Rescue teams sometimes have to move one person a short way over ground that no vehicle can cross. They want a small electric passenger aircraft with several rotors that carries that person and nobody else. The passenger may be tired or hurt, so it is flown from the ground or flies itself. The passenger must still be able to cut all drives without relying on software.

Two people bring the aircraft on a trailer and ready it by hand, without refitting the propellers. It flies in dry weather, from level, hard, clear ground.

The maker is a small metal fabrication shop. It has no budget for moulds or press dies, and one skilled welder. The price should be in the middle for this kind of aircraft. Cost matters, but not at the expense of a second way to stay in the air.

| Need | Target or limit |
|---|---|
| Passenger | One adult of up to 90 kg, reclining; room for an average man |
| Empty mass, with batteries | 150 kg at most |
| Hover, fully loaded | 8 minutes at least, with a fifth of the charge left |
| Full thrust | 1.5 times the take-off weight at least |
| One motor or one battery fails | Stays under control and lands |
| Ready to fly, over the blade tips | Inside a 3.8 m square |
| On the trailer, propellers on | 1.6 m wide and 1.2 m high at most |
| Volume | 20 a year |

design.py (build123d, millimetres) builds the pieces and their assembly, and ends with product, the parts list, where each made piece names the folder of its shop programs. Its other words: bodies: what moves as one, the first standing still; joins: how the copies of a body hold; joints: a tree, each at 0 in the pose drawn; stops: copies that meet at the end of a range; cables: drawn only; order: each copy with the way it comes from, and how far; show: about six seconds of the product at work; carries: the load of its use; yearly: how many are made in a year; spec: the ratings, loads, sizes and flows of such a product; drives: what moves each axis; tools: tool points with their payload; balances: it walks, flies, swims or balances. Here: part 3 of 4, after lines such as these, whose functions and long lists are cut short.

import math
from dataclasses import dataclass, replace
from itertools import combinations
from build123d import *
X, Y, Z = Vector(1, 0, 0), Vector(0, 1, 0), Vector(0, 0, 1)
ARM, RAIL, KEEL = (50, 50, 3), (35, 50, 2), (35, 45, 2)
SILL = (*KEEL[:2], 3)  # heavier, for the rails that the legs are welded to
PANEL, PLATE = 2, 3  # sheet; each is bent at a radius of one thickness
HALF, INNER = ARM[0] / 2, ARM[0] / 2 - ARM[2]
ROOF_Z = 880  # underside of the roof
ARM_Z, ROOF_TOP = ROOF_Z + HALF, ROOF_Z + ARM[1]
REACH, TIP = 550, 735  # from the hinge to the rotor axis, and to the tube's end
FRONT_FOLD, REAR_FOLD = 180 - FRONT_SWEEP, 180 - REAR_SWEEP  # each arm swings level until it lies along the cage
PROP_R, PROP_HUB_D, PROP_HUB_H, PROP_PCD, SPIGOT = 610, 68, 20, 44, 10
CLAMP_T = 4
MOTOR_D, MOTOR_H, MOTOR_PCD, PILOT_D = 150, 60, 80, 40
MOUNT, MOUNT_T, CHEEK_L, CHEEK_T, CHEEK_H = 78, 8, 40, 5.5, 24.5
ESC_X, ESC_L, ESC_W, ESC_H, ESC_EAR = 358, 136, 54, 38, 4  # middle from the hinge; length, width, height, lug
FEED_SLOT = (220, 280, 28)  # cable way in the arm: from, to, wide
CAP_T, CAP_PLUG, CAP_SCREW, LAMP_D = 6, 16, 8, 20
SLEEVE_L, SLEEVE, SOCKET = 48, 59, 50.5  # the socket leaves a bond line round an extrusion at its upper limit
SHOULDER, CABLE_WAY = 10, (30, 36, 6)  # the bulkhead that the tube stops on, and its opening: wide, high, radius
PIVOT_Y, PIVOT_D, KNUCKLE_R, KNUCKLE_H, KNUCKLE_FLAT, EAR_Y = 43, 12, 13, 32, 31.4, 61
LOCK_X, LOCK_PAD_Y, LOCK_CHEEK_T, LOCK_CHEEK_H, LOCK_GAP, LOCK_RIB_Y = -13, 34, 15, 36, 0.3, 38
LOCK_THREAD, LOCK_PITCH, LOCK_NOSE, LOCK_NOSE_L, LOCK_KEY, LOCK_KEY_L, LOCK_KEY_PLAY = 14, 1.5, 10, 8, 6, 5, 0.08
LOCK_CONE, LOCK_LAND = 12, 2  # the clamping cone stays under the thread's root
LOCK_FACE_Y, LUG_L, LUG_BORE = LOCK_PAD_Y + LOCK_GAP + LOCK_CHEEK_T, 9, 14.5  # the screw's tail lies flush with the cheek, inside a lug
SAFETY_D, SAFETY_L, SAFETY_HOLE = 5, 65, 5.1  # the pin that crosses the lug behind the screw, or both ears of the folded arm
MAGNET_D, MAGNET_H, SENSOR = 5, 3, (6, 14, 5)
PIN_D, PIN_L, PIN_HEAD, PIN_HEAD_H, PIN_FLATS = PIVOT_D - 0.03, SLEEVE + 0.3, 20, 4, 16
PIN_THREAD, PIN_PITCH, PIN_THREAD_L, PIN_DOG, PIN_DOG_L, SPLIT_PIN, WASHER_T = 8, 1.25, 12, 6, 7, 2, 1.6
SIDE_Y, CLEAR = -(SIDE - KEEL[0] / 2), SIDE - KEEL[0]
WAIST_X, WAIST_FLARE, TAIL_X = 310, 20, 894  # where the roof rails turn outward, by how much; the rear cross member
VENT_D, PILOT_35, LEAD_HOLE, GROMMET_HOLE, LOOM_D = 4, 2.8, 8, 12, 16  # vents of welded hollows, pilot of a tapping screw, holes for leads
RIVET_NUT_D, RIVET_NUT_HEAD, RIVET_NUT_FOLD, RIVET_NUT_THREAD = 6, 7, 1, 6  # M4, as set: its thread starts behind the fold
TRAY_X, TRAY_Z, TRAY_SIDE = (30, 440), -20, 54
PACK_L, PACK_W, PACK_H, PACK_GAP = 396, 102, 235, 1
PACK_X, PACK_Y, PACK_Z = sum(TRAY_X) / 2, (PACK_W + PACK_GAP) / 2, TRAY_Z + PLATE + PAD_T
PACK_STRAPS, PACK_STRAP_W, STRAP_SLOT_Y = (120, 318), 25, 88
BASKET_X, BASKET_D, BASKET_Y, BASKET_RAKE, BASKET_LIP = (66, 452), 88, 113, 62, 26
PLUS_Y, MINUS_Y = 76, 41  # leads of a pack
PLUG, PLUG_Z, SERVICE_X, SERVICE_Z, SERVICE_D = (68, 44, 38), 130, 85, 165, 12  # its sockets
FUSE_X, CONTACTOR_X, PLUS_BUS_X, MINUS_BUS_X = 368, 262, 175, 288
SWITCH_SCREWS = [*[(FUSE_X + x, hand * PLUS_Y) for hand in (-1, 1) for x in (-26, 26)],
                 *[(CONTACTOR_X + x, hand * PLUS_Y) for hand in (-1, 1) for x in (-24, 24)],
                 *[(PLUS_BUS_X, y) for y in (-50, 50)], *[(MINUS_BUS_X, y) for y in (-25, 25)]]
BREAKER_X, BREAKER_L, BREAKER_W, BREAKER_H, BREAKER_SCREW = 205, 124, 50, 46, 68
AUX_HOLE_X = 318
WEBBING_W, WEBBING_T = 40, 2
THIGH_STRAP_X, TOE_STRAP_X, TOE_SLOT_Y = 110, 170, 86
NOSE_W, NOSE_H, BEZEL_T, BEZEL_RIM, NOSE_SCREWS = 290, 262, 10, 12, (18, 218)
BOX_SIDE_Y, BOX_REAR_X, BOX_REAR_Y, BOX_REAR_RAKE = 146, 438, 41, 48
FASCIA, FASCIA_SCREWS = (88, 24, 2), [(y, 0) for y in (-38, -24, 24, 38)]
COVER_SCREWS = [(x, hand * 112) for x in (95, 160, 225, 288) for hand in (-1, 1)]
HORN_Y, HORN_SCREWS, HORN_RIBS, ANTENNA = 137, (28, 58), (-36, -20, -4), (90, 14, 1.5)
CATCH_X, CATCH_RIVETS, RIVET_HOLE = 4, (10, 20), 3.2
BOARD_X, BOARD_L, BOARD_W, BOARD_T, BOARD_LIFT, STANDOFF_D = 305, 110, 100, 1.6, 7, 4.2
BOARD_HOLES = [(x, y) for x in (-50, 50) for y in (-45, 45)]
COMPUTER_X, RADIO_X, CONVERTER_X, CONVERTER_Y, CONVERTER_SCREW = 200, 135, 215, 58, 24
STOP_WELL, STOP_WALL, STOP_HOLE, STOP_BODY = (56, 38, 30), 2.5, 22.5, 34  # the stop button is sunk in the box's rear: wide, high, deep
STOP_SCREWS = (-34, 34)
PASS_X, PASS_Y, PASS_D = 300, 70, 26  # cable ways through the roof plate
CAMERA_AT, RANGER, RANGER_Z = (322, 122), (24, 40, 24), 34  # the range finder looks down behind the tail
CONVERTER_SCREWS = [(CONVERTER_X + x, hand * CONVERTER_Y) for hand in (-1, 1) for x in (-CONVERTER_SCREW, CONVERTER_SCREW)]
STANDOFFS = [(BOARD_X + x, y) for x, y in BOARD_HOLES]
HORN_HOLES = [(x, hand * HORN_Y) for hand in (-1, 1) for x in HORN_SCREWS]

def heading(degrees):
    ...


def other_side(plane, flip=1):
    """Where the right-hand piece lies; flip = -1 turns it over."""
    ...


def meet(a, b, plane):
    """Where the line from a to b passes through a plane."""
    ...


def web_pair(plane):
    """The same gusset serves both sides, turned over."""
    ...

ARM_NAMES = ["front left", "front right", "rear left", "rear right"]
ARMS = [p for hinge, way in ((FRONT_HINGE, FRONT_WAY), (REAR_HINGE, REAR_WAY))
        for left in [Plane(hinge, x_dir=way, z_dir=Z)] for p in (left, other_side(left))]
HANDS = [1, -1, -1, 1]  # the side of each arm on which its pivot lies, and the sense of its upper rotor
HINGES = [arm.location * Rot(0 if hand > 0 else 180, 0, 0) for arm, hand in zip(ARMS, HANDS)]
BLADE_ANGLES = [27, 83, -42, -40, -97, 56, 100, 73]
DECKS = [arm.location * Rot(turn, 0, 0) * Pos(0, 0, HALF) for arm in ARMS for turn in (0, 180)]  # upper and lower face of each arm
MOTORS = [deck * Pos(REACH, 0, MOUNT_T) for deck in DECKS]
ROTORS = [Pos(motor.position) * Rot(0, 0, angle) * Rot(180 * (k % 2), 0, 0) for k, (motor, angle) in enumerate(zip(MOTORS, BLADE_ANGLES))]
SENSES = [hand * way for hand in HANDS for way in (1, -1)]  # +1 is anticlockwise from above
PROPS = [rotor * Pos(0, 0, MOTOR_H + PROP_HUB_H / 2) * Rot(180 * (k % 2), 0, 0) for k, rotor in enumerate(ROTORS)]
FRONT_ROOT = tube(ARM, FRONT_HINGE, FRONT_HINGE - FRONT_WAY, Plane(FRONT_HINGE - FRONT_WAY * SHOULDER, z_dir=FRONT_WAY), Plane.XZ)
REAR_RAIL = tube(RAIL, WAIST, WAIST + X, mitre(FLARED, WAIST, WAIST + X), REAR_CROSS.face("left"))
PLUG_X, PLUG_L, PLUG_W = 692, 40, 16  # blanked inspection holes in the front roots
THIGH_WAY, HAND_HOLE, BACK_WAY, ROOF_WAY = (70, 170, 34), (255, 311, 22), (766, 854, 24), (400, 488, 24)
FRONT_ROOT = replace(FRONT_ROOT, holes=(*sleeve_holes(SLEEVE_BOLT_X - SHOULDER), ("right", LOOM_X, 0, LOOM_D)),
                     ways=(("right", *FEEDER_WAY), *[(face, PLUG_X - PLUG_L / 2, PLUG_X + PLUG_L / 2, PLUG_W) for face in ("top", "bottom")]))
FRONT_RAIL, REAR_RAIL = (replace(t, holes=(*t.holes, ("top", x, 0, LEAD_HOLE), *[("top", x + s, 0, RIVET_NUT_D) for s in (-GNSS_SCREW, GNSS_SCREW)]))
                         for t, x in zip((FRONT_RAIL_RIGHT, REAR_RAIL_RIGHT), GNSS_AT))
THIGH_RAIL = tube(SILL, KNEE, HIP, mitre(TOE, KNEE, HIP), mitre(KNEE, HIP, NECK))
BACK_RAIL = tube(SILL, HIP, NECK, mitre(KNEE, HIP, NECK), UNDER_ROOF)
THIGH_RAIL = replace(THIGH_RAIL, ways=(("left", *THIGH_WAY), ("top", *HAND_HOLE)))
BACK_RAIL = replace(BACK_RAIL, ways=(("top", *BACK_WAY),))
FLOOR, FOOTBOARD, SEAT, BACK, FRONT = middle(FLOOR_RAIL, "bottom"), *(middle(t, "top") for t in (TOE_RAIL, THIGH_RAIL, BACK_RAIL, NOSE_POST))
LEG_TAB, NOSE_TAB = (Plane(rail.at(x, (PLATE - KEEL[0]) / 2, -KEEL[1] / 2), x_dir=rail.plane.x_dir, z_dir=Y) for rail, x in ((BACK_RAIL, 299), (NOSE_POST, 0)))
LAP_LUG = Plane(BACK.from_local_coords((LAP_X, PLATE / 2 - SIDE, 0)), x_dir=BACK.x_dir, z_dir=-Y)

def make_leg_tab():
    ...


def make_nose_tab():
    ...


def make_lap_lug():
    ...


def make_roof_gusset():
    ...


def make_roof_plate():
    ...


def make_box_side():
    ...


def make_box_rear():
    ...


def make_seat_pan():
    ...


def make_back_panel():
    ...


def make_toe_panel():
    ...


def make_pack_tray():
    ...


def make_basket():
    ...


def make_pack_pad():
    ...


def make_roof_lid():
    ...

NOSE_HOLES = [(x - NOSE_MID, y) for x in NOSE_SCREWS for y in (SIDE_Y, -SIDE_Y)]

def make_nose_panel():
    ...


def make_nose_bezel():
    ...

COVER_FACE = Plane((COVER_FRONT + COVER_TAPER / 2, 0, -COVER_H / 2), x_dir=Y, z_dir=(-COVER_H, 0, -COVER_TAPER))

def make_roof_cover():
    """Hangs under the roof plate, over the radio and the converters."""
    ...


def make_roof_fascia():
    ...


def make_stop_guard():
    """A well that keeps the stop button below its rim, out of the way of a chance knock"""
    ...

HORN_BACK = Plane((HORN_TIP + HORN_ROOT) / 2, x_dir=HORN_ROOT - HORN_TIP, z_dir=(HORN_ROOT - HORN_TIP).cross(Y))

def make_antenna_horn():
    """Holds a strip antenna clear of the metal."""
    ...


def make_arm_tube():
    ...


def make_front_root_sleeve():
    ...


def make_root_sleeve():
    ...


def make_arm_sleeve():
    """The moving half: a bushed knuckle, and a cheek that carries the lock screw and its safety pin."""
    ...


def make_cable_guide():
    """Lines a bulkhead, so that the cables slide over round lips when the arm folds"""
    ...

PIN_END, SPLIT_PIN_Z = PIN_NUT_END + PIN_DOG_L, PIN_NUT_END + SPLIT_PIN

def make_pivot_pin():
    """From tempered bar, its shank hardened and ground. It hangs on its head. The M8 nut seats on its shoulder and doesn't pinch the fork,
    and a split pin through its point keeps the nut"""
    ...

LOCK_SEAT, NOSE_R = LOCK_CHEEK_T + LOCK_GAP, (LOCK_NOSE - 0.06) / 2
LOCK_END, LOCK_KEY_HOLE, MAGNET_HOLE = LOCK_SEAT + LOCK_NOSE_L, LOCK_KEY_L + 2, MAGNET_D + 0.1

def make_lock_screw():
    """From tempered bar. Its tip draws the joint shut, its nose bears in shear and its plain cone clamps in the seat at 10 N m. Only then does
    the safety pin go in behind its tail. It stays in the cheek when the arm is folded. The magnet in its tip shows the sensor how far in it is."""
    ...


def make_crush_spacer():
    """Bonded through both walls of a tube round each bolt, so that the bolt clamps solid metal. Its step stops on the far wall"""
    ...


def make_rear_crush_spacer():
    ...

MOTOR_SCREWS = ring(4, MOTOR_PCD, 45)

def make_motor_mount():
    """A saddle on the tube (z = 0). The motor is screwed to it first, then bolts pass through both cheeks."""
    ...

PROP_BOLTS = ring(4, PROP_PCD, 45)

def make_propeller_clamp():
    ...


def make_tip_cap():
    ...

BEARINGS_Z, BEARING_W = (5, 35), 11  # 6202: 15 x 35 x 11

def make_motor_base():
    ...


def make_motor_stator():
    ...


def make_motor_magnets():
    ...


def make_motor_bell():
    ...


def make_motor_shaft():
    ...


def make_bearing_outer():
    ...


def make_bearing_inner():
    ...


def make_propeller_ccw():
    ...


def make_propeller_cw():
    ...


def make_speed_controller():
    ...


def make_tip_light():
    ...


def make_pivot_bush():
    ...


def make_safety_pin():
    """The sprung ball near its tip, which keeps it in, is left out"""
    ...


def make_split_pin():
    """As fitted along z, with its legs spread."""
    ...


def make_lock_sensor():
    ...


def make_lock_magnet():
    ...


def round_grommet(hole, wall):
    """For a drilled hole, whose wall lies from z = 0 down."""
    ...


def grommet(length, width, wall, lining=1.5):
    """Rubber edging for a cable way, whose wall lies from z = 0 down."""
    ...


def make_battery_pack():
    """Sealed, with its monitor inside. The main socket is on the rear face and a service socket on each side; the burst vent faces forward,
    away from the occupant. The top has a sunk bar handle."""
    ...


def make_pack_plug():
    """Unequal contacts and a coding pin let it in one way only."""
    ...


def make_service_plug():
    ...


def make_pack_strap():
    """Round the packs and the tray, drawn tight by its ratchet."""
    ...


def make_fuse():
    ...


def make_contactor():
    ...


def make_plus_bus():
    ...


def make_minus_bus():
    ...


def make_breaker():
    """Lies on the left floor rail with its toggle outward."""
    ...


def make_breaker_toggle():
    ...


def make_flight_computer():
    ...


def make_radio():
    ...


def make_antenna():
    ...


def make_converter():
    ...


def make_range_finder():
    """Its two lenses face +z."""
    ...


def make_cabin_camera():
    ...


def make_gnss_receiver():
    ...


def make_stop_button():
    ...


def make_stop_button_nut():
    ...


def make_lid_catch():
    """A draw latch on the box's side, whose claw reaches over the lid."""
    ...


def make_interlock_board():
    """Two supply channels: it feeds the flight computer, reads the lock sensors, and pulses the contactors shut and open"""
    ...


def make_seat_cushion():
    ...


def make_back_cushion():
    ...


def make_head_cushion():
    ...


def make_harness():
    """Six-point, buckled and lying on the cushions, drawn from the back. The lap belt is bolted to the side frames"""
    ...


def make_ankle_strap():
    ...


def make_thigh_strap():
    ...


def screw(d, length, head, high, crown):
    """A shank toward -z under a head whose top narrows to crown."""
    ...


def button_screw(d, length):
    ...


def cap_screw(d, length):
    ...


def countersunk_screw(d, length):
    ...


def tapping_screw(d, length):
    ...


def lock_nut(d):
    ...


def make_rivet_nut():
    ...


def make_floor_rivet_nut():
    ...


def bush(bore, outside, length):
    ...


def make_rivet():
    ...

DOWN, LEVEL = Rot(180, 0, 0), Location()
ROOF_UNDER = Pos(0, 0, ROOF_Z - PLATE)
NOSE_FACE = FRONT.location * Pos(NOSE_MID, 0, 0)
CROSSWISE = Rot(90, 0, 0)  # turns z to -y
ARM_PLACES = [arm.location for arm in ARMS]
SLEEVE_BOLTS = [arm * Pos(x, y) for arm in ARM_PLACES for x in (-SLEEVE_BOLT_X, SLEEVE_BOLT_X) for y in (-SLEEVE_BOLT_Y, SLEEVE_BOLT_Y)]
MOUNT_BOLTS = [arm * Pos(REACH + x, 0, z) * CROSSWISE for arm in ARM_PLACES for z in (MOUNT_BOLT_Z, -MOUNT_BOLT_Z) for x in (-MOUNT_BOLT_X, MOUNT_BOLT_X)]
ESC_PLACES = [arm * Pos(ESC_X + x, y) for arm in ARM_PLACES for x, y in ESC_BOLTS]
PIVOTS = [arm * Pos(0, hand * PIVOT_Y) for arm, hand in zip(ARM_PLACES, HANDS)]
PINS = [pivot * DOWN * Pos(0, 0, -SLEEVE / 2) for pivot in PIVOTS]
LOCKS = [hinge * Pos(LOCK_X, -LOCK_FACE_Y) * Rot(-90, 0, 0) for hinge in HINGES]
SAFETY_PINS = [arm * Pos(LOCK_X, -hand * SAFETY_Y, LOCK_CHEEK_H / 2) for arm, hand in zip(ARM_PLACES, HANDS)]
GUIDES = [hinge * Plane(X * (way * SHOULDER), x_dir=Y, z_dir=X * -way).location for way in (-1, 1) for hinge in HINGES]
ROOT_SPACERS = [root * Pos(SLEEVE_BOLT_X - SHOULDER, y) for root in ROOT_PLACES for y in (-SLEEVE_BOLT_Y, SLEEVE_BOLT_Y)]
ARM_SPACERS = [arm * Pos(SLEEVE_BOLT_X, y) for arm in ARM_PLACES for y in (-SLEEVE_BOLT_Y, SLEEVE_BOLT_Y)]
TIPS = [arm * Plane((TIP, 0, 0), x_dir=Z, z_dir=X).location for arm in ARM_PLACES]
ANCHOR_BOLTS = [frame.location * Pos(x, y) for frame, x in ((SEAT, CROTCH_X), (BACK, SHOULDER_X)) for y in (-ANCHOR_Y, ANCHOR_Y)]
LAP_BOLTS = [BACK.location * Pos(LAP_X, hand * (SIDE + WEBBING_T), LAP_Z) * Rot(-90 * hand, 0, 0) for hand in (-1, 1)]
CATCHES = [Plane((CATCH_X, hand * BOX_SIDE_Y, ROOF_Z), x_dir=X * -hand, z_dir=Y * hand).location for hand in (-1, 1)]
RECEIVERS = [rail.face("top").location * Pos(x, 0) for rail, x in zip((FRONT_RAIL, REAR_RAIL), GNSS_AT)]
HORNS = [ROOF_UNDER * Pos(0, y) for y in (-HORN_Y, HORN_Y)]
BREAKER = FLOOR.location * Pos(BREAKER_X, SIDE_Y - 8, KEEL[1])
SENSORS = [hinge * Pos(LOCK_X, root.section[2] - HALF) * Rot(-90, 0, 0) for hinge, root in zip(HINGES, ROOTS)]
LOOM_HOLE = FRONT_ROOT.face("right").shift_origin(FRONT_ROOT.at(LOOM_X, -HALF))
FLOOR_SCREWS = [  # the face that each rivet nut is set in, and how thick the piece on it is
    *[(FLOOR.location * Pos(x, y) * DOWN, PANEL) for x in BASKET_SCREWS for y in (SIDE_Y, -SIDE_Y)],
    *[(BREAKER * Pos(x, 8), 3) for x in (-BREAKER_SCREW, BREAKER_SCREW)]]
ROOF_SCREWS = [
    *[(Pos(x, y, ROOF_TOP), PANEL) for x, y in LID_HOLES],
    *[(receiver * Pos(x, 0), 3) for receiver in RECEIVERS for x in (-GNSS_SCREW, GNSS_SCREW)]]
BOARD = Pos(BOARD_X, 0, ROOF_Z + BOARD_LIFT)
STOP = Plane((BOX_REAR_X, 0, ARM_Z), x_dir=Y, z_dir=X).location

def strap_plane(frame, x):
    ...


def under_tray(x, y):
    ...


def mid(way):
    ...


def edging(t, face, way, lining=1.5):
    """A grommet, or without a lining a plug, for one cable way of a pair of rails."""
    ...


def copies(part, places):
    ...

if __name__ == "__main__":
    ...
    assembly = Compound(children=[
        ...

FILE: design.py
        *copies(make_lap_lug(), web_pair(LAP_LUG)),  # Lap lug
        *copies(make_leg_tab(), web_pair(LEG_TAB)),  # Leg tab
        *copies(make_nose_tab(), web_pair(NOSE_TAB)),  # Nose tab
        Pos(0, 0, ROOF_TOP) * make_roof_gusset(),  # Roof gusset-1
        ROOF_UNDER * make_roof_plate(),  # Roof plate-1
        *copies(make_box_side(), [Pos(0, y, ROOF_Z) * CROSSWISE for y in (PLATE - BOX_SIDE_Y, BOX_SIDE_Y)]),  # Box side
        Plane((BOX_REAR_X, 0, ROOF_Z), x_dir=Z, z_dir=-X).location * make_box_rear(),  # Box rear-1

        SEAT.location * make_seat_pan(),  # Seat pan-1
        BACK.location * make_back_panel(),  # Back panel-1
        FOOTBOARD.location * make_toe_panel(),  # Toe panel-1
        FLOOR.location * Pos(0, 0, TRAY_Z) * make_pack_tray(),  # Pack tray-1
        FLOOR.location * Pos(0, 0, -BASKET_D) * make_basket(),  # Basket-1
        NOSE_FACE * make_nose_panel(),  # Nose panel-1
        NOSE_FACE * make_nose_bezel(),  # Nose bezel-1
        Pos(0, 0, ROOF_TOP) * make_roof_lid(),  # Roof lid-1
        ROOF_UNDER * make_roof_cover(),  # Roof cover-1
        ROOF_UNDER * COVER_FACE.location * make_roof_fascia(),  # Roof fascia-1
        *copies(tapping_screw(3.5, 13), [ROOF_UNDER * COVER_FACE.location * Pos(x, y, FASCIA[2]) for x, y in FASCIA_SCREWS]),  # Fascia screw
        *copies(make_antenna_horn(), HORNS),  # Antenna horn
        *copies(make_antenna(), [horn * HORN_BACK.location * Pos(0, 0, -ANTENNA[2]) for horn in HORNS]),  # Antenna
        *copies(make_lid_catch(), CATCHES),  # Lid catch
        *copies(make_rivet(), [catch * Pos(0, z, 1.5) for catch in CATCHES for z in CATCH_RIVETS]),  # Rivet
        *copies(grommet(PLUG_L, PLUG_W, ARM[2], 0), [root * turn * Pos(PLUG_X, 0, HALF) for root in FRONT_ROOT.pair() for turn in (LEVEL, DOWN)]),  # Blanking plug
        *copies(make_front_root_sleeve(), HINGES[:2]),  # Front root sleeve
        *copies(make_root_sleeve(), HINGES[2:]),  # Root sleeve
        *copies(make_arm_sleeve(), HINGES),  # Arm sleeve
        *copies(make_cable_guide(), GUIDES),  # Cable guide
        *copies(make_pivot_bush(), [pivot * turn * Pos(0, 0, KNUCKLE_H / 2) for pivot in PIVOTS for turn in (LEVEL, DOWN)]),  # Pivot bush
        *copies(make_pivot_pin(), PINS),  # Pivot pin
        *copies(bush(8.4, 16, WASHER_T), [pin * Pos(0, 0, PIN_L) for pin in PINS]),  # Washer M8
        *copies(make_split_pin(), [pin * Pos(0, 0, SPLIT_PIN_Z) * CROSSWISE for pin in PINS]),  # Split pin
        *copies(make_lock_screw(), LOCKS),  # Lock screw
        *copies(make_safety_pin(), SAFETY_PINS),  # Safety pin
        *copies(make_lock_magnet(), [lock * Pos(0, 0, LOCK_END - MAGNET_H) for lock in LOCKS]),  # Lock magnet
        *copies(make_lock_sensor(), SENSORS),  # Lock sensor
        *copies(make_arm_tube(), [arm * Pos(SHOULDER, 0) for arm in ARM_PLACES]),  # Arm tube
        *copies(make_crush_spacer(), ROOT_SPACERS[:4] + ARM_SPACERS + MOUNT_BOLTS),  # Crush spacer
        *copies(make_rear_crush_spacer(), ROOT_SPACERS[4:]),  # Rear crush spacer
        *copies(button_screw(6, 70), [*[bolt * DOWN * Pos(0, 0, SLEEVE / 2) for bolt in SLEEVE_BOLTS], *[bolt * Pos(0, 0, SOCKET / 2 + CHEEK_T) for bolt in MOUNT_BOLTS]]),  # Bolt M6x70
        *copies(lock_nut(6), [*[bolt * Pos(0, 0, SLEEVE / 2) for bolt in SLEEVE_BOLTS], *[bolt * DOWN * Pos(0, 0, SOCKET / 2 + CHEEK_T) for bolt in MOUNT_BOLTS]]),  # Lock nut M6
        *copies(grommet(FEED_SLOT[1] - FEED_SLOT[0], FEED_SLOT[2], ARM[2]), [deck * Pos(mid(FEED_SLOT), 0) for deck in DECKS]),  # Feed grommet
        *copies(make_speed_controller(), [deck * Pos(ESC_X, 0) for deck in DECKS]),  # Speed controller
        *copies(cap_screw(4, 65), [bolt * DOWN * Pos(0, 0, HALF + ESC_EAR) for bolt in ESC_PLACES]),  # Bolt M4x65
        *copies(lock_nut(4), [bolt * Pos(0, 0, HALF + ESC_EAR) for bolt in ESC_PLACES]),  # Lock nut M4
        *copies(make_motor_mount(), [deck * Pos(REACH, 0) for deck in DECKS]),  # Motor mount
        *copies(countersunk_screw(6, 16), [motor * Pos(x, y, -MOUNT_T) * DOWN for motor in MOTORS for x, y in MOTOR_SCREWS]),  # Motor screw
        *copies(make_motor_base(), MOTORS),  # Motor base
        *copies(make_motor_stator(), MOTORS),  # Motor stator
        *copies(make_bearing_outer(), [motor * Pos(0, 0, z) for motor in MOTORS for z in BEARINGS_Z]),  # Bearing outer ring
        *copies(make_bearing_inner(), [rotor * Pos(0, 0, z) for rotor in ROTORS for z in BEARINGS_Z]),  # Bearing inner ring
        *copies(make_motor_shaft(), ROTORS),  # Motor shaft
        *copies(make_motor_magnets(), ROTORS),  # Motor magnet ring
        *copies(make_motor_bell(), ROTORS),  # Motor bell
        *copies(make_propeller_ccw(), [prop for prop, sense in zip(PROPS, SENSES) if sense > 0]),  # Propeller CCW
        *copies(make_propeller_cw(), [prop for prop, sense in zip(PROPS, SENSES) if sense < 0]),  # Propeller CW
        *copies(make_propeller_clamp(), [rotor * Pos(0, 0, MOTOR_H + PROP_HUB_H) for rotor in ROTORS]),  # Propeller clamp
        *copies(button_screw(6, 35), [rotor * Pos(x, y, MOTOR_H + PROP_HUB_H + CLAMP_T) for rotor in ROTORS for x, y in PROP_BOLTS]),  # Propeller bolt
        *copies(make_tip_cap(), TIPS),  # Tip cap
        *copies(make_tip_light(), [tip * Pos(0, 0, CAP_T) for tip in TIPS]),  # Tip light
        *copies(tapping_screw(3.5, 13), [arm * Pos(TIP - CAP_SCREW, 0, HALF) for arm in ARM_PLACES]),  # Cap screw
        FLOOR.location * Pos(0, 0, TRAY_Z + PLATE) * make_pack_pad(),  # Pack pad-1
        *copies(make_battery_pack(), [FLOOR.location * Pos(PACK_X, y, PACK_Z) for y in (-PACK_Y, PACK_Y)]),  # Battery pack
        *copies(make_pack_strap(), [strap_plane(FLOOR, x) for x in PACK_STRAPS]),  # Pack strap
        *copies(make_pack_plug(), [FLOOR.location * Pos(PACK_X + PACK_L / 2, hand * PACK_Y, PLUG_Z) * Rot(0, 90, 0) for hand in (-1, 1)]),  # Pack plug
        *copies(make_service_plug(), [FLOOR.location * Pos(SERVICE_X, hand * (PACK_Y + PACK_W / 2), SERVICE_Z) * Rot(-90 * hand, 0, 0) for hand in (-1, 1)]),  # Service plug
        *copies(make_fuse(), [under_tray(FUSE_X, y) for y in (-PLUS_Y, PLUS_Y)]),  # Pack fuse
        *copies(make_contactor(), [under_tray(CONTACTOR_X, y) for y in (-PLUS_Y, PLUS_Y)]),  # Contactor
        under_tray(PLUS_BUS_X, 0) * make_plus_bus(),  # Plus bus-1
        under_tray(MINUS_BUS_X, 0) * make_minus_bus(),  # Minus bus-1
        *copies(button_screw(5, 12), [FLOOR.location * Pos(x, y, TRAY_Z + PLATE) for x, y in SWITCH_SCREWS]),  # Switchgear screw
        BREAKER * make_breaker(),  # Master breaker-1
        BREAKER * Pos(0, -BREAKER_W / 2 - 4, BREAKER_H / 2) * CROSSWISE * make_breaker_toggle(),  # Breaker toggle-1
        *edging(THIGH_RAIL, "left", THIGH_WAY),  # Thigh grommet
        *edging(THIGH_RAIL, "top", HAND_HOLE, 0),  # Hand-hole plug
        *edging(BACK_RAIL, "top", BACK_WAY),  # Neck grommet
        *edging(REAR_RAIL, "bottom", ROOF_WAY),  # Roof grommet
        *copies(round_grommet(PASS_D, PLATE), [Pos(PASS_X, y, ROOF_Z) for y in (-PASS_Y, PASS_Y)]),  # Plate grommet
        *copies(round_grommet(LOOM_D, ARM[2]), [LOOM_HOLE.location, other_side(LOOM_HOLE).location]),  # Root grommet
        FLOOR.location * Pos(AUX_HOLE_X, SIDE_Y, KEEL[1]) * round_grommet(GROMMET_HOLE, SILL[2]),  # Rail grommet-1
        *copies(make_floor_rivet_nut(), [face for face, _ in FLOOR_SCREWS]),  # Floor rivet nut
        *copies(make_rivet_nut(), [*[face for face, _ in ROOF_SCREWS], *[NOSE_FACE * Pos(x, y) for x, y in NOSE_HOLES]]),  # Rivet nut
        *copies(button_screw(4, 12), [face * Pos(0, 0, thickness) for face, thickness in FLOOR_SCREWS + ROOF_SCREWS]),  # Panel screw
        *copies(button_screw(4, 16), [NOSE_FACE * Pos(x, y, BEZEL_T - 4) for x, y in NOSE_HOLES]),  # Bezel screw
        *copies(screw(3, 12, 5.6, 2.4, 3.2), [ROOF_UNDER * Pos(x, y, -8) * DOWN for x, y in COVER_SCREWS + HORN_HOLES]),  # Cover screw
        *copies(bush(3, STANDOFF_D, PLATE + BOARD_LIFT), [ROOF_UNDER * Pos(x, y) for x, y in STANDOFFS]),  # Standoff
        BOARD * make_interlock_board(),  # Interlock board-1
        *copies(screw(3, 8, 5.6, 2.4, 3.2), [*[BOARD * Pos(x, y, BOARD_T) for x, y in BOARD_HOLES], *[Pos(x, y, ROOF_Z) for x, y in CONVERTER_SCREWS],
                                             *[STOP * Pos(y, 0, STOP_WALL) for y in STOP_SCREWS]]),  # Screw M3x8
        Pos(COMPUTER_X, 0, ROOF_Z) * make_flight_computer(),  # Flight computer-1
        ROOF_UNDER * Pos(RADIO_X, 0) * DOWN * make_radio(),  # Radio-1
        *copies(make_converter(), [ROOF_UNDER * Pos(CONVERTER_X, y) * DOWN for y in (-CONVERTER_Y, CONVERTER_Y)]),  # Converter
        ROOF_UNDER * Pos(*CAMERA_AT) * DOWN * make_cabin_camera(),  # Cabin camera-1
        Pos(TAIL_X + HALF + RANGER[0] / 2, 0, ROOF_Z + RANGER_Z + RANGER[2] / 2) * DOWN * make_range_finder(),  # Range finder-1
        *copies(make_gnss_receiver(), RECEIVERS),  # GNSS receiver
        STOP * make_stop_guard(),  # Stop guard-1
        STOP * Pos(0, 0, STOP_WALL - STOP_WELL[2]) * make_stop_button(),  # Stop button-1
        STOP * Pos(0, 0, -STOP_WELL[2]) * DOWN * make_stop_button_nut(),  # Stop button nut-1
        SEAT.location * Pos(0, 0, PANEL) * make_seat_cushion(),  # Seat cushion-1
        BACK.location * Pos(0, 0, PANEL) * make_back_cushion(),  # Back cushion-1
        BACK.location * Pos(0, 0, PANEL) * make_head_cushion(),  # Head cushion-1
        BACK.location * make_harness(),  # Harness-1
        *copies(button_screw(8, 60), [bolt * Pos(0, 0, PANEL + WEBBING_T) for bolt in ANCHOR_BOLTS]),  # Harness bolt
        *copies(button_screw(8, 16), LAP_BOLTS),  # Lap bolt
        *copies(lock_nut(8), [*[bolt * Pos(0, 0, -KEEL[1]) * DOWN for bolt in ANCHOR_BOLTS], *[pin * Pos(0, 0, PIN_L + WASHER_T) for pin in PINS],
                              *[bolt * Pos(0, 0, -PLATE - WEBBING_T) * DOWN for bolt in LAP_BOLTS]]),  # Lock nut M8
        strap_plane(FOOTBOARD, TOE_STRAP_X) * make_ankle_strap(),  # Ankle strap-1
        strap_plane(SEAT, THIGH_STRAP_X) * make_thigh_strap(),  # Thigh strap-1
    ])


# ================================================================ product
CREAM, BLUE, BLACK = "#e6dcc0 paint", "#24439c anodised aluminium", "#18181a plastic"
TUBE, SHEET, BILLET = "aluminium 6061-T6", "aluminium 5052-H32", "aluminium 7075-T6"
SIDES = ("left", "right")
HANDED = ["Front roof rail", "Rear roof rail", "Brow rail", "Floor rail", "Thigh rail", "Nose guard", "Foot guard", "Shin guard", "Knee guard",
          "Armrest", "Armrest stay", "Arm strut", "Pillar", "Diagonal", "Leg post", "Front leg", "Rear leg"]
PAIRED = ["Front root", "Rear root", "Roof tie", "Nose rail", "Nose post", "Toe rail", "Back rail",
          "Front web", "Nose web", "Nose fillet", "Knee web", "Armrest web", "Rear web", "Box side", "Lap lug", "Leg tab", "Nose tab"]
MOTOR = "brushless outrunner motor 150 x 60, 43 rpm/V, 24S 100.8 V 13 kW, insulated for 300 V peak, 36 slots in 0.2 mm laminations, 42 poles of N42SH, two 6202 bearings"
BREAKER_UNIT = "two-pole DC breaker 250 V 16 A, lockable"


def made(material, finish, *names):
    return {name: {"folder": name.lower().replace(" ", "_"), "material": material, "finish": finish} for name in names}


def bought(name, material, finish, grams, **more):
    return {"bought": name, "material": material, "finish": finish, "grams": grams, **more}


def tapped(points, d, pitch, z0, z1):
    return [{"male": False, "d": d, "pitch": pitch, "from": [x, y, z0], "to": [x, y, z1]} for x, y in points]


PIECES = {
    **made(TUBE, CREAM, *[f"{name} {side}" for name in HANDED for side in SIDES], *PAIRED[:7], "Rear cross member", "Cross tube", "Anchor tube", "Anchor sleeve",
           "Long brace", "Upper brace", "Lower brace", "Arm tube"),
    **made(SHEET, CREAM, *PAIRED[7:], "Roof gusset", "Roof plate", "Box rear", "Seat pan", "Back panel", "Toe panel", "Pack tray", "Basket", "Roof lid"),
    **made(BILLET, BLUE, "Front root sleeve", "Root sleeve", "Arm sleeve"),
    **made(BILLET, "#18181a anodised aluminium", "Motor mount"),
    **made(TUBE, "aluminium", "Crush spacer", "Rear crush spacer"),
    **made(TUBE, "#2a2622 paint", "Propeller clamp"),
    **made("stainless steel 420", "stainless steel", "Pivot pin"),
    **made("alloy steel 42CrMo4", "zinc steel", "Lock screw"),
    **made("PA12", BLACK, "Roof cover", "Nose bezel", "Cable guide", "Stop guard"),
    **made("PA12", "#1f4650 plastic", "Antenna horn", "Roof fascia"),
    **made("PA12", "#24439c plastic", "Tip cap"),
    **made("acrylic", "#e4e4e2 plastic", "Nose panel"),
    **made("rubber EPDM", "black rubber", "Pack pad"),
    **made("FR4", "green plastic", "Interlock board"),
    "Motor base": bought(MOTOR, "aluminium", "#18181a paint", 400, threads=tapped(MOTOR_SCREWS, 6, 1, 0, 12)),
    "Motor stator": bought(MOTOR, "copper", "copper", 1650),
    "Bearing outer ring": bought(MOTOR, "bearing steel 100Cr6", "steel", 32),
    "Bearing inner ring": bought(MOTOR, "bearing steel 100Cr6", "steel", 13),
    "Motor shaft": bought(MOTOR, "stainless steel 420", "steel", 100),
    "Motor magnet ring": bought(MOTOR, "steel", "steel", 600),
    "Motor bell": bought(MOTOR, "aluminium", "#18181a paint", 360, threads=tapped(PROP_BOLTS, 6, 1, MOTOR_H, 48)),
    "Propeller CCW": bought("carbon propeller 48 x 17 inch, anticlockwise", "carbon fibre", BLACK, 450),
    "Propeller CW": bought("carbon propeller 48 x 17 inch, clockwise", "carbon fibre", BLACK, 450),
    "Speed controller": bought("brushless speed controller 24S, 120 V 200 A, 150 V MOSFETs, 2 mF 160 V bus capacitors, regeneration and overvoltage limits, "
                               "sensorless, isolated CAN and PWM inputs, keyed sockets, potted", "aluminium", "#18181a paint", 620),
    "Tip light": bought("LED position light 12 V 2 W, 20 mm panel mount", "PC", "#d8ffe4 plastic", 18),
    "Pivot bush": bought("flanged bronze bush 12 x 14 x 15, flange 20 x 1", "phosphor bronze", "bronze", 7),
    "Split pin": bought("split pin ISO 1234 2 x 12", "stainless steel", "stainless steel", 0.4, set=True),
    "Safety pin": bought("ball-detent pin 5 x 65, grip 60, 14 kN in double shear", "stainless steel", "stainless steel", 15),
    "Lock sensor": bought("linear Hall sensor 12 V, 0 to 3 V over 80 mT, compensated for NdFeB, with through connector", "PA6", BLACK, 2),
    **{name: bought(f"knurled rivet nut M4, reduced head, grip {grip}", "stainless steel", "stainless steel", 1, set=True,
                    threads=tapped([(0, 0)], 4, 0.7, -wall - RIVET_NUT_FOLD, -wall - RIVET_NUT_FOLD - RIVET_NUT_THREAD))
       for name, grip, wall in (("Rivet nut", "0.5 to 3", KEEL[2]), ("Floor rivet nut", "2.5 to 4.5", SILL[2]))},
    "Plate grommet": bought("rubber grommet for a 26 hole in 3 sheet", "rubber EPDM", "black rubber", 1),
    "Root grommet": bought("rubber grommet for a 16 hole in 3 sheet", "rubber EPDM", "black rubber", 0.7),
    "Rail grommet": bought("rubber grommet for a 12 hole in 3 sheet", "rubber EPDM", "black rubber", 0.5),
    "Feed grommet": bought("rubber edge grommet 60 x 28", "rubber EPDM", "black rubber", 3),
    "Neck grommet": bought("rubber edge grommet 88 x 24 for 3 sheet", "rubber EPDM", "black rubber", 3),
    "Roof grommet": bought("rubber edge grommet 88 x 24 for 2 sheet", "rubber EPDM", "black rubber", 3),
    "Hand-hole plug": bought("rubber blanking grommet 56 x 22", "rubber EPDM", "black rubber", 6),
    "Thigh grommet": bought("rubber edge grommet 100 x 34", "rubber EPDM", "black rubber", 4),
    "Blanking plug": bought("rubber blanking grommet 40 x 16", "rubber EPDM", "black rubber", 4),
    "Battery pack": bought("lithium battery pack 24S 88.8 V 46 Ah 15C with protection, thermistors and CAN monitor", "aluminium", "#202024 paint", 21000),
    "Pack plug": bought("keyed, latching, touch-proof battery plug 150 V 600 A, 900 A for 30 s, with data contacts", "PA6", "#b02020 plastic", 260),
    "Service plug": bought("latching, fused service plug 150 V 10 A with blocking diode", "PA6", "#b02020 plastic", 20),
    "Pack strap": bought("ratchet strap, 25 mm polyester webbing, 8 kN, with wear sleeves", "fabric", "black fabric", 240),
    "Pack fuse": bought("fuse 150 V DC 600 A in covered holder", "PA6", BLACK, 190, threads=tapped([(-26, 0), (26, 0)], 5, 0.8, 0, 12)),
    "Contactor": bought("magnetically latching DC contactor 200 V 600 A, two 12 V coils with cut-off, precharge, CAN current sensor 5 V 60 mA", "PA6", BLACK, 460,
                        threads=tapped([(-24, 0), (24, 0)], 5, 0.8, 0, 12)),
    "Plus bus": bought("covered fuse bar 1000 A with eight slow fuses 150 V DC 160 A and one of 5 A", "PA6", "#b02020 plastic", 640, threads=tapped([(0, -50), (0, 50)], 5, 0.8, 0, 12)),
    "Minus bus": bought("covered bus bar 1000 A, short, eleven studs", "PA6", BLACK, 300, threads=tapped([(0, -25), (0, 25)], 5, 0.8, 0, 12)),
    "Master breaker": bought(BREAKER_UNIT, "PA6", "#dedbd0 plastic", 420),
    "Breaker toggle": bought(BREAKER_UNIT, "PA6", "#a02030 plastic", 4),
    "Flight computer": bought("flight computer 5 V 4 W, two processors and supply inputs, three inertial units, barometer, two CAN, eight PWM, current-limited ports",
                              "aluminium", "#c86a1e paint", 130),
    "Radio": bought("command and telemetry radio 5 V 2 W", "aluminium", "#404448 paint", 120),
    "Antenna": bought("strip antenna 2.4 GHz, self-adhesive, with coaxial lead", "copper", BLACK, 4),
    "Converter": bought("DC-DC converter 60-120 V to 12 V 60 W", "aluminium", "#404448 paint", 110,
                        threads=tapped([(-CONVERTER_SCREW, 0), (CONVERTER_SCREW, 0)], 3, 0.5, 0, 8)),
    "Range finder": bought("laser range finder 5 V 0.5 W", "ABS", BLACK, 20),
    "Cabin camera": bought("wide-angle camera 5 V 1 W", "ABS", BLACK, 20),
    "GNSS receiver": bought("dual-band GNSS receiver with antenna, moving-baseline heading, 5 V 0.5 W", "ABS", "#1c2c66 plastic", 30),
    "Stop button": bought("stop switch 22 mm, latching mushroom, two make contacts, 24 V 3 A", "PA6", "#c0281e plastic", 45,
                          threads=[{"male": True, "d": 22, "pitch": 1, "from": [0, 0, 0], "to": [0, 0, -12]}]),
    "Stop button nut": bought("panel nut M22 x 1", "PA6", BLACK, 2, threads=tapped([(0, 0)], 22, 1, 0, 5)),
    "Lid catch": bought("draw latch 50 mm", "aluminium", "#30343c paint", 8),
    "Seat cushion": bought("vinyl-covered seat cushion", "foam", "#26262a fabric", 220),
    "Back cushion": bought("vinyl-covered back cushion", "foam", "#26262a fabric", 480),
    "Head cushion": bought("vinyl-covered head cushion", "foam", "#26262a fabric", 80),
    "Harness": bought("six-point harness with rotary buckle and steel end plates", "fabric", "black fabric", 1100),
    "Ankle strap": bought("buckle strap 40 mm webbing, short", "fabric", "black fabric", 70),
    "Thigh strap": bought("buckle strap 40 mm webbing, long", "fabric", "black fabric", 80),
    # Every machine screw that has no lock nut goes in with medium threadlocker, except the bezel screws: it cracks acrylic, so they have a dry nylon patch.
    # The propeller bolts, and the M6 bolts through the crush spacers, are tightened to 6 N m.
    **{name: {"bought": size} for name, size in {
        "Bolt M6x70": "ISO7380 M6x70", "Lock nut M6": "ISO7040 M6", "Bolt M4x65": "ISO4762 M4x65", "Lock nut M4": "ISO10511 M4",
        "Lock nut M8": "ISO7040 M8", "Washer M8": "ISO7089 M8", "Motor screw": "ISO10642 M6x16", "Propeller bolt": "ISO7380 M6x35",
        "Switchgear screw": "ISO7380 M5x12", "Harness bolt": "ISO7380 M8x60", "Screw M3x8": "ISO7045 M3x8", "Standoff": "STANDOFF M3x10",
        "Cap screw": "TAPPING 3.5x13", "Cover screw": "ISO7045 M3x12", "Panel screw": "ISO7380 M4x12", "Bezel screw": "ISO7380 M4x16",
        "Lap bolt": "ISO7380 M8x16", "Fascia screw": "TAPPING 3.5x13", "Lock magnet": "MAGNET 5x3", "Rivet": "RIVET 3x4.5"}.items()},
}
PIECES["Lock screw"]["threads"] = [{"male": True, "d": LOCK_THREAD, "pitch": LOCK_PITCH, "from": [0, 0, 0], "to": [0, 0, LOCK_SEAT - LOCK_LAND]}]
PIECES["Arm sleeve"]["threads"] = [{"male": False, "d": LOCK_THREAD, "pitch": LOCK_PITCH, "from": [LOCK_X, -LOCK_FACE_Y, 0], "to": [LOCK_X, LOCK_CHEEK_T - LOCK_FACE_Y, 0]}]

# ---------------------------------------------------------------- copies
def named(name, k):
    """The left (0) or right (1) copy."""
    return name if name[-1].isdigit() else f"{name} {SIDES[k]}-1" if name in HANDED else f"{name}-{k + 1}"


def nth(name, k, each=1):
    """The k-th set of copies of a piece."""
    return [f"{name}-{k * each + i + 1}" for i in range(each)]


def some(name, first, last):
    return [f"{name}-{i}" for i in range(first, last + 1)]


def propeller(r):
    return f"Propeller {'CCW' if SENSES[r] > 0 else 'CW'}-{SENSES[:r + 1].count(SENSES[r])}"


def motor_fixed(r):
    return [*nth("Motor base", r), *nth("Motor stator", r), *nth("Bearing outer ring", r, 2)]


def motor_turning(r):
    return [*nth("Motor bell", r), *nth("Motor shaft", r), *nth("Motor magnet ring", r), *nth("Bearing inner ring", r, 2)]


def root_spacers(k):
    return nth("Crush spacer" if k < 2 else "Rear crush spacer", k % 2, 2)


def arm_spacers(k):
    """Those of the sleeve, then those of the motor mounts."""
    return nth("Crush spacer", 2 + k, 2) + nth("Crush spacer", 3 + k, 4)


ROOT_SLEEVES = [*some("Front root sleeve", 1, 2), *some("Root sleeve", 1, 2)]
ROTOR_NAMES = [f"{name} {deck} rotor" for name in ARM_NAMES for deck in ("upper", "lower")]
BODIES = {"frame": ["Floor rail left-1"]}
for k, name in enumerate(ARM_NAMES):
    BODIES[f"{name} arm"] = [
        *[c for piece in ("Arm tube", "Arm sleeve", "Tip cap", "Tip light", "Cap screw") for c in nth(piece, k)], *nth("Cable guide", 4 + k), *arm_spacers(k),
        *[c for piece in ("Pivot bush", "Feed grommet", "Speed controller", "Motor mount") for c in nth(piece, k, 2)],
        *[c for piece in ("Bolt M6x70", "Lock nut M6") for c in nth(piece, 2 * k + 1, 2) + nth(piece, 4 + k, 4)],
        *nth("Bolt M4x65", k, 4), *nth("Lock nut M4", k, 4), *nth("Motor screw", k, 8), *motor_fixed(2 * k), *motor_fixed(2 * k + 1)]
    BODIES[f"{name} lock"] = [*nth("Lock screw", k), *nth("Lock magnet", k)]
    BODIES[f"{name} pin"] = nth("Safety pin", k)
for r, name in enumerate(ROTOR_NAMES):
    BODIES[name] = [*motor_turning(r), propeller(r), *nth("Propeller clamp", r), *nth("Propeller bolt", r, 4)]

# ---------------------------------------------------------------- joins
# TIG welds, 5356 wire; each pair stands for both sides
WELDS = {
    "Floor rail": ["Toe rail", "Thigh rail", "Pack tray-1", "Knee web", "Front leg"],
    "Toe rail": ["Nose post", "Cross tube-4", "Toe panel-1", "Nose web", "Front leg"],
    "Nose post": ["Nose rail", "Cross tube-2", "Cross tube-3", "Nose guard", "Nose fillet"],
    "Nose rail": ["Brow rail", "Cross tube-1", "Arm strut"],
    "Brow rail": ["Front root", "Diagonal", "Front web"],
    "Thigh rail": ["Back rail", "Anchor tube-1", "Cross tube-5", "Cross tube-6", "Seat pan-1", "Rear leg"],
    "Back rail": ["Rear roof rail", "Cross tube-7", "Cross tube-8", "Cross tube-9", "Anchor tube-2", "Back panel-1", "Armrest stay", "Rear leg", "Rear web",
                  "Armrest web", "Lap lug"],
    "Rear roof rail": ["Front roof rail", "Rear cross member-1", "Roof tie", "Rear web", "Roof gusset-1", "Roof plate-1", "Box rear-1"],
    "Rear root": ["Rear cross member-1", "Roof tie"],
    "Front root": ["Front roof rail", "Arm strut", "Pillar", "Front web", "Roof plate-1"],
    "Box side": ["Roof plate-1", "Front root", "Front roof rail"],
    "Leg tab": ["Back rail", "Rear leg"],
    "Nose tab": ["Nose post", "Nose guard"],
    "Nose guard": ["Foot guard", "Nose web", "Nose fillet"],
    "Foot guard": ["Shin guard", "Diagonal"],
    "Knee guard": ["Shin guard", "Armrest", "Pillar", "Leg post", "Knee web"],
    "Armrest stay": ["Armrest", "Armrest web"],
    "Leg post": ["Front leg"],
}
ROOT_NAMES = [*some("Front root", 1, 2), *some("Rear root", 1, 2)]
FLOOR_NUT_SEATS = [named("Floor rail", k) for k in (0, 1, 0, 1, 0, 1, 0, 0)]
NUT_SEATS = [*[named(f"{end} roof rail", k) for k in (0, 1) for end in ("Front", "Rear")],
             *[named(f"{end} roof rail", 0) for end in ("Front", "Front", "Rear", "Rear")], *some("Nose post", 1, 2) * 2]
JOINS = [
    *[[named(a, k), named(b, k), "weld"] for a, others in WELDS.items() for b in others for k in (0, 1)],

    *[[a, b, "weld"] for a, b in (("Front root-1", "Front root-2"), ("Box rear-1", "Roof plate-1"), ("Long brace-1", "Rear cross member-1"), ("Long brace-1", "Rear leg right-1"),
                                  ("Upper brace-1", "Rear cross member-1"), ("Upper brace-1", "Long brace-1"), ("Lower brace-1", "Long brace-1"), ("Lower brace-1", "Rear leg left-1"))],
    *[[c, f"Anchor tube-{k + 1}", "weld"] for k in (0, 1) for c in nth("Anchor sleeve", k, 2)],
    *[[panel, c, "weld"] for panel, tubes in (("Toe panel-1", ["Cross tube-4"]), ("Seat pan-1", ["Anchor tube-1", *some("Cross tube", 5, 6)]), ("Roof gusset-1", ["Rear cross member-1"]),
                                              ("Back panel-1", ["Anchor tube-2", *some("Cross tube", 7, 9)])) for c in tubes],
    # sleeves and spacers are bonded to bare metal with epoxy, as well as bolted
    *[[c, root, "glue"] for k, root in enumerate(ROOT_NAMES) for c in (ROOT_SLEEVES[k], *root_spacers(k))],
    *[[c, f"Arm tube-{k + 1}", "glue"] for k in range(4) for c in (*nth("Arm sleeve", k), *arm_spacers(k))],
    *[[f"Cable guide-{k + 1}", seat, "glue"] for k, seat in enumerate(ROOT_SLEEVES + some("Arm sleeve", 1, 4))],
    *[[f"Lock magnet-{k}", f"Lock screw-{k}", "glue"] for k in range(1, 5)],
    *[[f"{nut}-{k + 1}", seat, "crimp"] for nut, seats in (("Floor rivet nut", FLOOR_NUT_SEATS), ("Rivet nut", NUT_SEATS)) for k, seat in enumerate(seats)],
    *[[f"Tip light-{k}", f"Tip cap-{k}", "glue"] for k in range(1, 5)],
    *[[c, f"Arm sleeve-{k + 1}", "press"] for k in range(4) for c in nth("Pivot bush", k, 2)],
    *[[c, "Roof plate-1", "press"] for c in some("Standoff", 1, 4)],
    *[[c, f"Arm tube-{k + 1}", "snap"] for k in range(4) for c in nth("Feed grommet", k, 2)],
    *[[c, f"Front root-{k + 1}", "snap"] for k in (0, 1) for c in nth("Blanking plug", k, 2)],
    *[[named(a, k), named(b, k), "snap"] for a, b in (("Thigh grommet", "Thigh rail"), ("Hand-hole plug", "Thigh rail"), ("Root grommet", "Front root"),
                                                      ("Plate grommet", "Roof plate-1"), ("Neck grommet", "Back rail"), ("Roof grommet", "Rear roof rail")) for k in (0, 1)],
    ["Rail grommet-1", "Floor rail left-1", "snap"],
    # acrylic foam tape, which also damps
    *[[c, "Roof plate-1", "glue"] for c in ("Flight computer-1", "Radio-1", "Cabin camera-1")], ["Range finder-1", "Rear cross member-1", "glue"],
    *[[f"Lock sensor-{k + 1}", root, "glue"] for k, root in enumerate(ROOT_NAMES)],
    *[[named("Antenna", k), named("Antenna horn", k), "glue"] for k in (0, 1)],
    ["Pack pad-1", "Pack tray-1", "glue"],
    # the cushions lift off their self-adhesive hook-and-loop tape
    ["Seat cushion-1", "Seat pan-1", "glue"], ["Back cushion-1", "Back panel-1", "glue"], ["Head cushion-1", "Back panel-1", "glue"],
    # the plugs go in by hand on sprung contacts, and a thumb latch keeps them there
    *[[f"{piece}-{k}", f"Battery pack-{k}", "press"] for piece in ("Pack plug", "Service plug") for k in (1, 2)],
    # the straps are threaded through slots and buckled, not knotted
    *[[strap, held, "tie"] for strap in some("Pack strap", 1, 2) for held in ("Pack tray-1", "Battery pack-1", "Battery pack-2")],
    ["Ankle strap-1", "Toe panel-1", "tie"], ["Thigh strap-1", "Seat pan-1", "tie"],
]

# ---------------------------------------------------------------- joints and drives
UNLOCKED = 2160  # degrees of the lock screw that draw its nose clear of the seat
# To fold an arm: draw the safety pin, back off the lock screw, turn both propellers along the arm, swing it to its stop,
# and put the same pin through both ears and the knuckle, until its ball springs out below. The rear arms fold first and open last.
# Folded, the aircraft is 1420 wide.
FOLD_ANGLES = [FRONT_FOLD, FRONT_FOLD, REAR_FOLD, REAR_FOLD]
ALONG_ARM = {name: round(SENSES[r] * (X.get_signed_angle(ARMS[r // 2].x_dir, Z) - BLADE_ANGLES[r])) % 180 for r, name in enumerate(ROTOR_NAMES)}
ROTOR_TORQUE, ROTOR_PEAK, ROTOR_RPM = 22, 35, 3600  # N m; direct drive, no brake
MOTIONS = [
    *[{"name": f"{name} fold", "type": "hinge", "on": "frame", "moves": f"{name} arm", "at": PIVOTS[k].position, "axis": Z * HANDS[k], "range": [0, FOLD_ANGLES[k]],
       "after": {f"{name} pin": SAFETY_L, f"{name} lock": UNLOCKED, **{rotor: ALONG_ARM[rotor] for rotor in ROTOR_NAMES[2 * k:2 * k + 2]}},
       "holds_by": [f"Lock screw-{k + 1}", ROOT_SLEEVES[k]]} for k, name in enumerate(ARM_NAMES)],
    *[{"name": f"{name} lock", "type": "screw", "on": f"{name} arm", "moves": f"{name} lock", "at": lock.position, "axis": arm.y_dir * -hand,
       "pitch": LOCK_PITCH, "range": [0, 5400], "after": {f"{name} pin": SAFETY_L}, "comes_out": True}
      for name, lock, arm, hand in zip(ARM_NAMES, LOCKS, ARMS, HANDS)],
    *[{"name": f"{name} pin", "type": "slide", "on": f"{name} arm", "moves": f"{name} pin", "at": pin.position, "axis": Z, "range": [0, SAFETY_L], "comes_out": True}
      for name, pin in zip(ARM_NAMES, SAFETY_PINS)],
    *[{"name": name, "type": "hinge", "on": f"{ARM_NAMES[r // 2]} arm", "moves": name, "at": MOTORS[r].position, "axis": Z * SENSES[r]}
      for r, name in enumerate(ROTOR_NAMES)],
]
DRIVES = [{"joint": name, "by": [f"Motor stator-{r + 1}", f"Motor magnet ring-{r + 1}"], "rated": ROTOR_TORQUE, "peak": ROTOR_PEAK, "speed": ROTOR_RPM * 6, "brake": False}
          for r, name in enumerate(ROTOR_NAMES)]

# 88.8 V drive rail (100.8 V full): two packs in parallel, 480 A in hover, 1270 A for seconds; either branch alone bears the hover. Each pack: keyed
#   600 A plug, 70 mm2 leads, 600 A fuse, latching contactor with precharge, bus bars. Each of the eight controllers (200 A) has its own 160 A fuse and
#   16 mm2 silicone pair (60 A, 160 A peak), inside the back rails and the roof, so a short costs one rotor. Each drives one motor by three phase leads
#   and senses the rotor by back EMF; there are no encoders or brakes. The controllers take 120 V at their input. Each is set to feed back 20 A at
#   most as its rotor slows, and nothing above 106 V; it goes on driving there.
# 88.8 V service rails, 1 A each. A: fused service plugs of both packs, master breaker, left back rail, left converter.
#   B: 5 A fuse on the plus bus, right back rail, right converter. The breaker wakes the aircraft; in flight either rail carries the avionics.
# 12 V rails A and B, 5 A each: a converter each, to one channel of the interlock board. A feeds the tip lights and lock sensors; both feed the coils.
# 5 V rails A and B, 2 A each: a regulator each on the board, to one input of the flight computer. Its current-limited ports feed radio, range finder,
#   camera and both GNSS receivers. The heading comes from the 560 between those two, not from a compass, which the feeders would upset.
#   Each rail also feeds the current sensor in its side's contactor, by a 0.25 A fuse; the left contactor shuts first, which wakes rail B.
# Controller looms (PWM, return, CAN high and low at 250 kbit/s): one to each controller. Upper and lower rotors have a bus each, a star terminated at
#   its hub; each controller takes its bus from one processor and falls back on the PWM from the other.
# Light leads (12 V, ground, lock): interlock board, lock sensor, tip light. A lock that is 0.2 short of its taught place blocks arming; in flight it warns.
# Contactor leads (shut, open, return, CAN, 5 V), one up each back rail; a short lead joins each pack's monitor to the same bus by its plug. The computer
#   compares the packs before they are paralleled, and watches cells, heat and current. The contactors latch, and their coil wires are dead in flight:
#   a reset, a broken lead or a lost supply leaves them shut. Software opens them only while the board's controller and the computer both say "landed".
# Stop: each contact of the button feeds one opening coil, so it cuts all eight drives without software. The occupant reaches it; ground crew stop the
#   rotors by radio before they come near. No rail is tied to the frame.
# Folding draws up to 100 mm of cable through a hinge, out of a loose coil in the arm; an elastic cord takes it back when the arm is swung out.
# The cables are laid without their plugs, as one sleeved bundle from window to window. Service and signal cables have several cores
RED, DARK, GREY = "red rubber", "black rubber", "grey rubber"
FEEDER_D, FEEDER_AT = 7, 3.8  # four thin-walled feeders lie round the middle of their bundle
TWIST_X, COIL_X, COIL_TURNS, COIL_R, SWELL_X, SWELL_L = (-165, -55), (2, 236), 3, 18, 42, 58  # along the arm: a quarter turn in the root, and the coil


def lead(d, finish, side, points, arm=None, beyond=()):
    """A cable from corner to corner, bent at a little over three diameters, and along any axes among them. Those beyond the hinge ride on the arm."""
    places = [*[("frame", p) for p in points], *[(f"{arm} arm", p) for p in beyond]]
    corners = [(body, side(p.position), side(p.direction)) if isinstance(p, Axis) else (body, side(p), None) for body, p in places]
    ways = [(q[1] - p[1]).normalized() for p, q in zip(corners, corners[1:])]
    through = [(*corners[0][:2], ways[0])]
    for (body, p, along), u, v in zip(corners[1:], ways, ways[1:]):
        half, radius = math.radians(u.get_angle(v)) / 2, 3.2 * d
        if along is not None or half < 0.05:
            through.append((body, p, (u + v).normalized() if along is None else along))
            continue
        through.append((body, p - u * radius * math.tan(half), u))
        if half > 0.5:
            through.append((body, p + (v - u).normalized() * radius * (1 / math.cos(half) - 1), (u + v).normalized()))
        through.append((body, p + v * radius * math.tan(half), v))
    through.append((*corners[-1][:2], ways[-1]))
    return {"d": d, "finish": finish, "through": [[body, [round(c, 2) for c in p], [round(c, 3) for c in way]] for body, p, way in through]}


def lane(before, after, y, z0, z1):
    """Where two lanes meet in a mitred corner of the left side frame."""
    return meet(before.at(0, y, z0), before.at(1, y, z0), Plane(after.at(0, y, z1), z_dir=after.plane.z_dir))


def beside(centre, u, v):
    """The corners of a cable that keeps its place in a bundle: u level and v square to that, from the bundle's own corners."""
    ways, level, steps = [(q - p).normalized() for p, q in zip(centre, centre[1:])], Y, []
    for way in ways:
        flat = Z.cross(way).normalized()
        level = flat if flat.dot(level) > 0 else -flat
        steps.append((way, level * u + way.cross(level) * v))
    onto = lambda way, step, normal: step - way * (step.dot(normal) / way.dot(normal))
    return [p + (onto(*a, a[0] + b[0]) + onto(*b, a[0] + b[0])) / 2 for p, a, b in zip(centre, steps[:1] + steps, steps + steps[-1:])]


def strand(arm, lock, start, loose, x0, x1):
    """One cable of the bundle, from x0 to x1 along an arm. It lies at start where it enters the root, twists toward the lock's side, and swells in the coil."""
    share = lambda x, a, b: min(max((x - a) / (b - a), 0), 1)
    eased = lambda x, a, b: (1 - math.cos(math.pi * share(x, a, b))) / 2
    _, y, z = arm.to_local_coords(start)

    def at(x):
        wound = sum(share(x + step, COIL_X[0] + 8, COIL_X[1] - 8) for step in range(-8, 9)) / 17
        way = heading(math.degrees(math.atan2(lock * y, z)) + 90 * eased(x, *TWIST_X) + 360 * COIL_TURNS * wound)
        swell = eased(x, SWELL_X, SWELL_X + SWELL_L) - eased(x, COIL_X[1] - SWELL_L, COIL_X[1])
        radius = math.hypot(y, z) * (1 - swell) + loose * swell
        return arm.from_local_coords((x, lock * radius * way.Y, radius * way.X))

    count = math.ceil((x1 - x0) / (12 if x0 > 0 else 30))
    return [Axis(at(x), at(x + 2) - at(x - 2)) for k in range(count + 1) for x in [x0 + (x1 - x0) * k / count]]
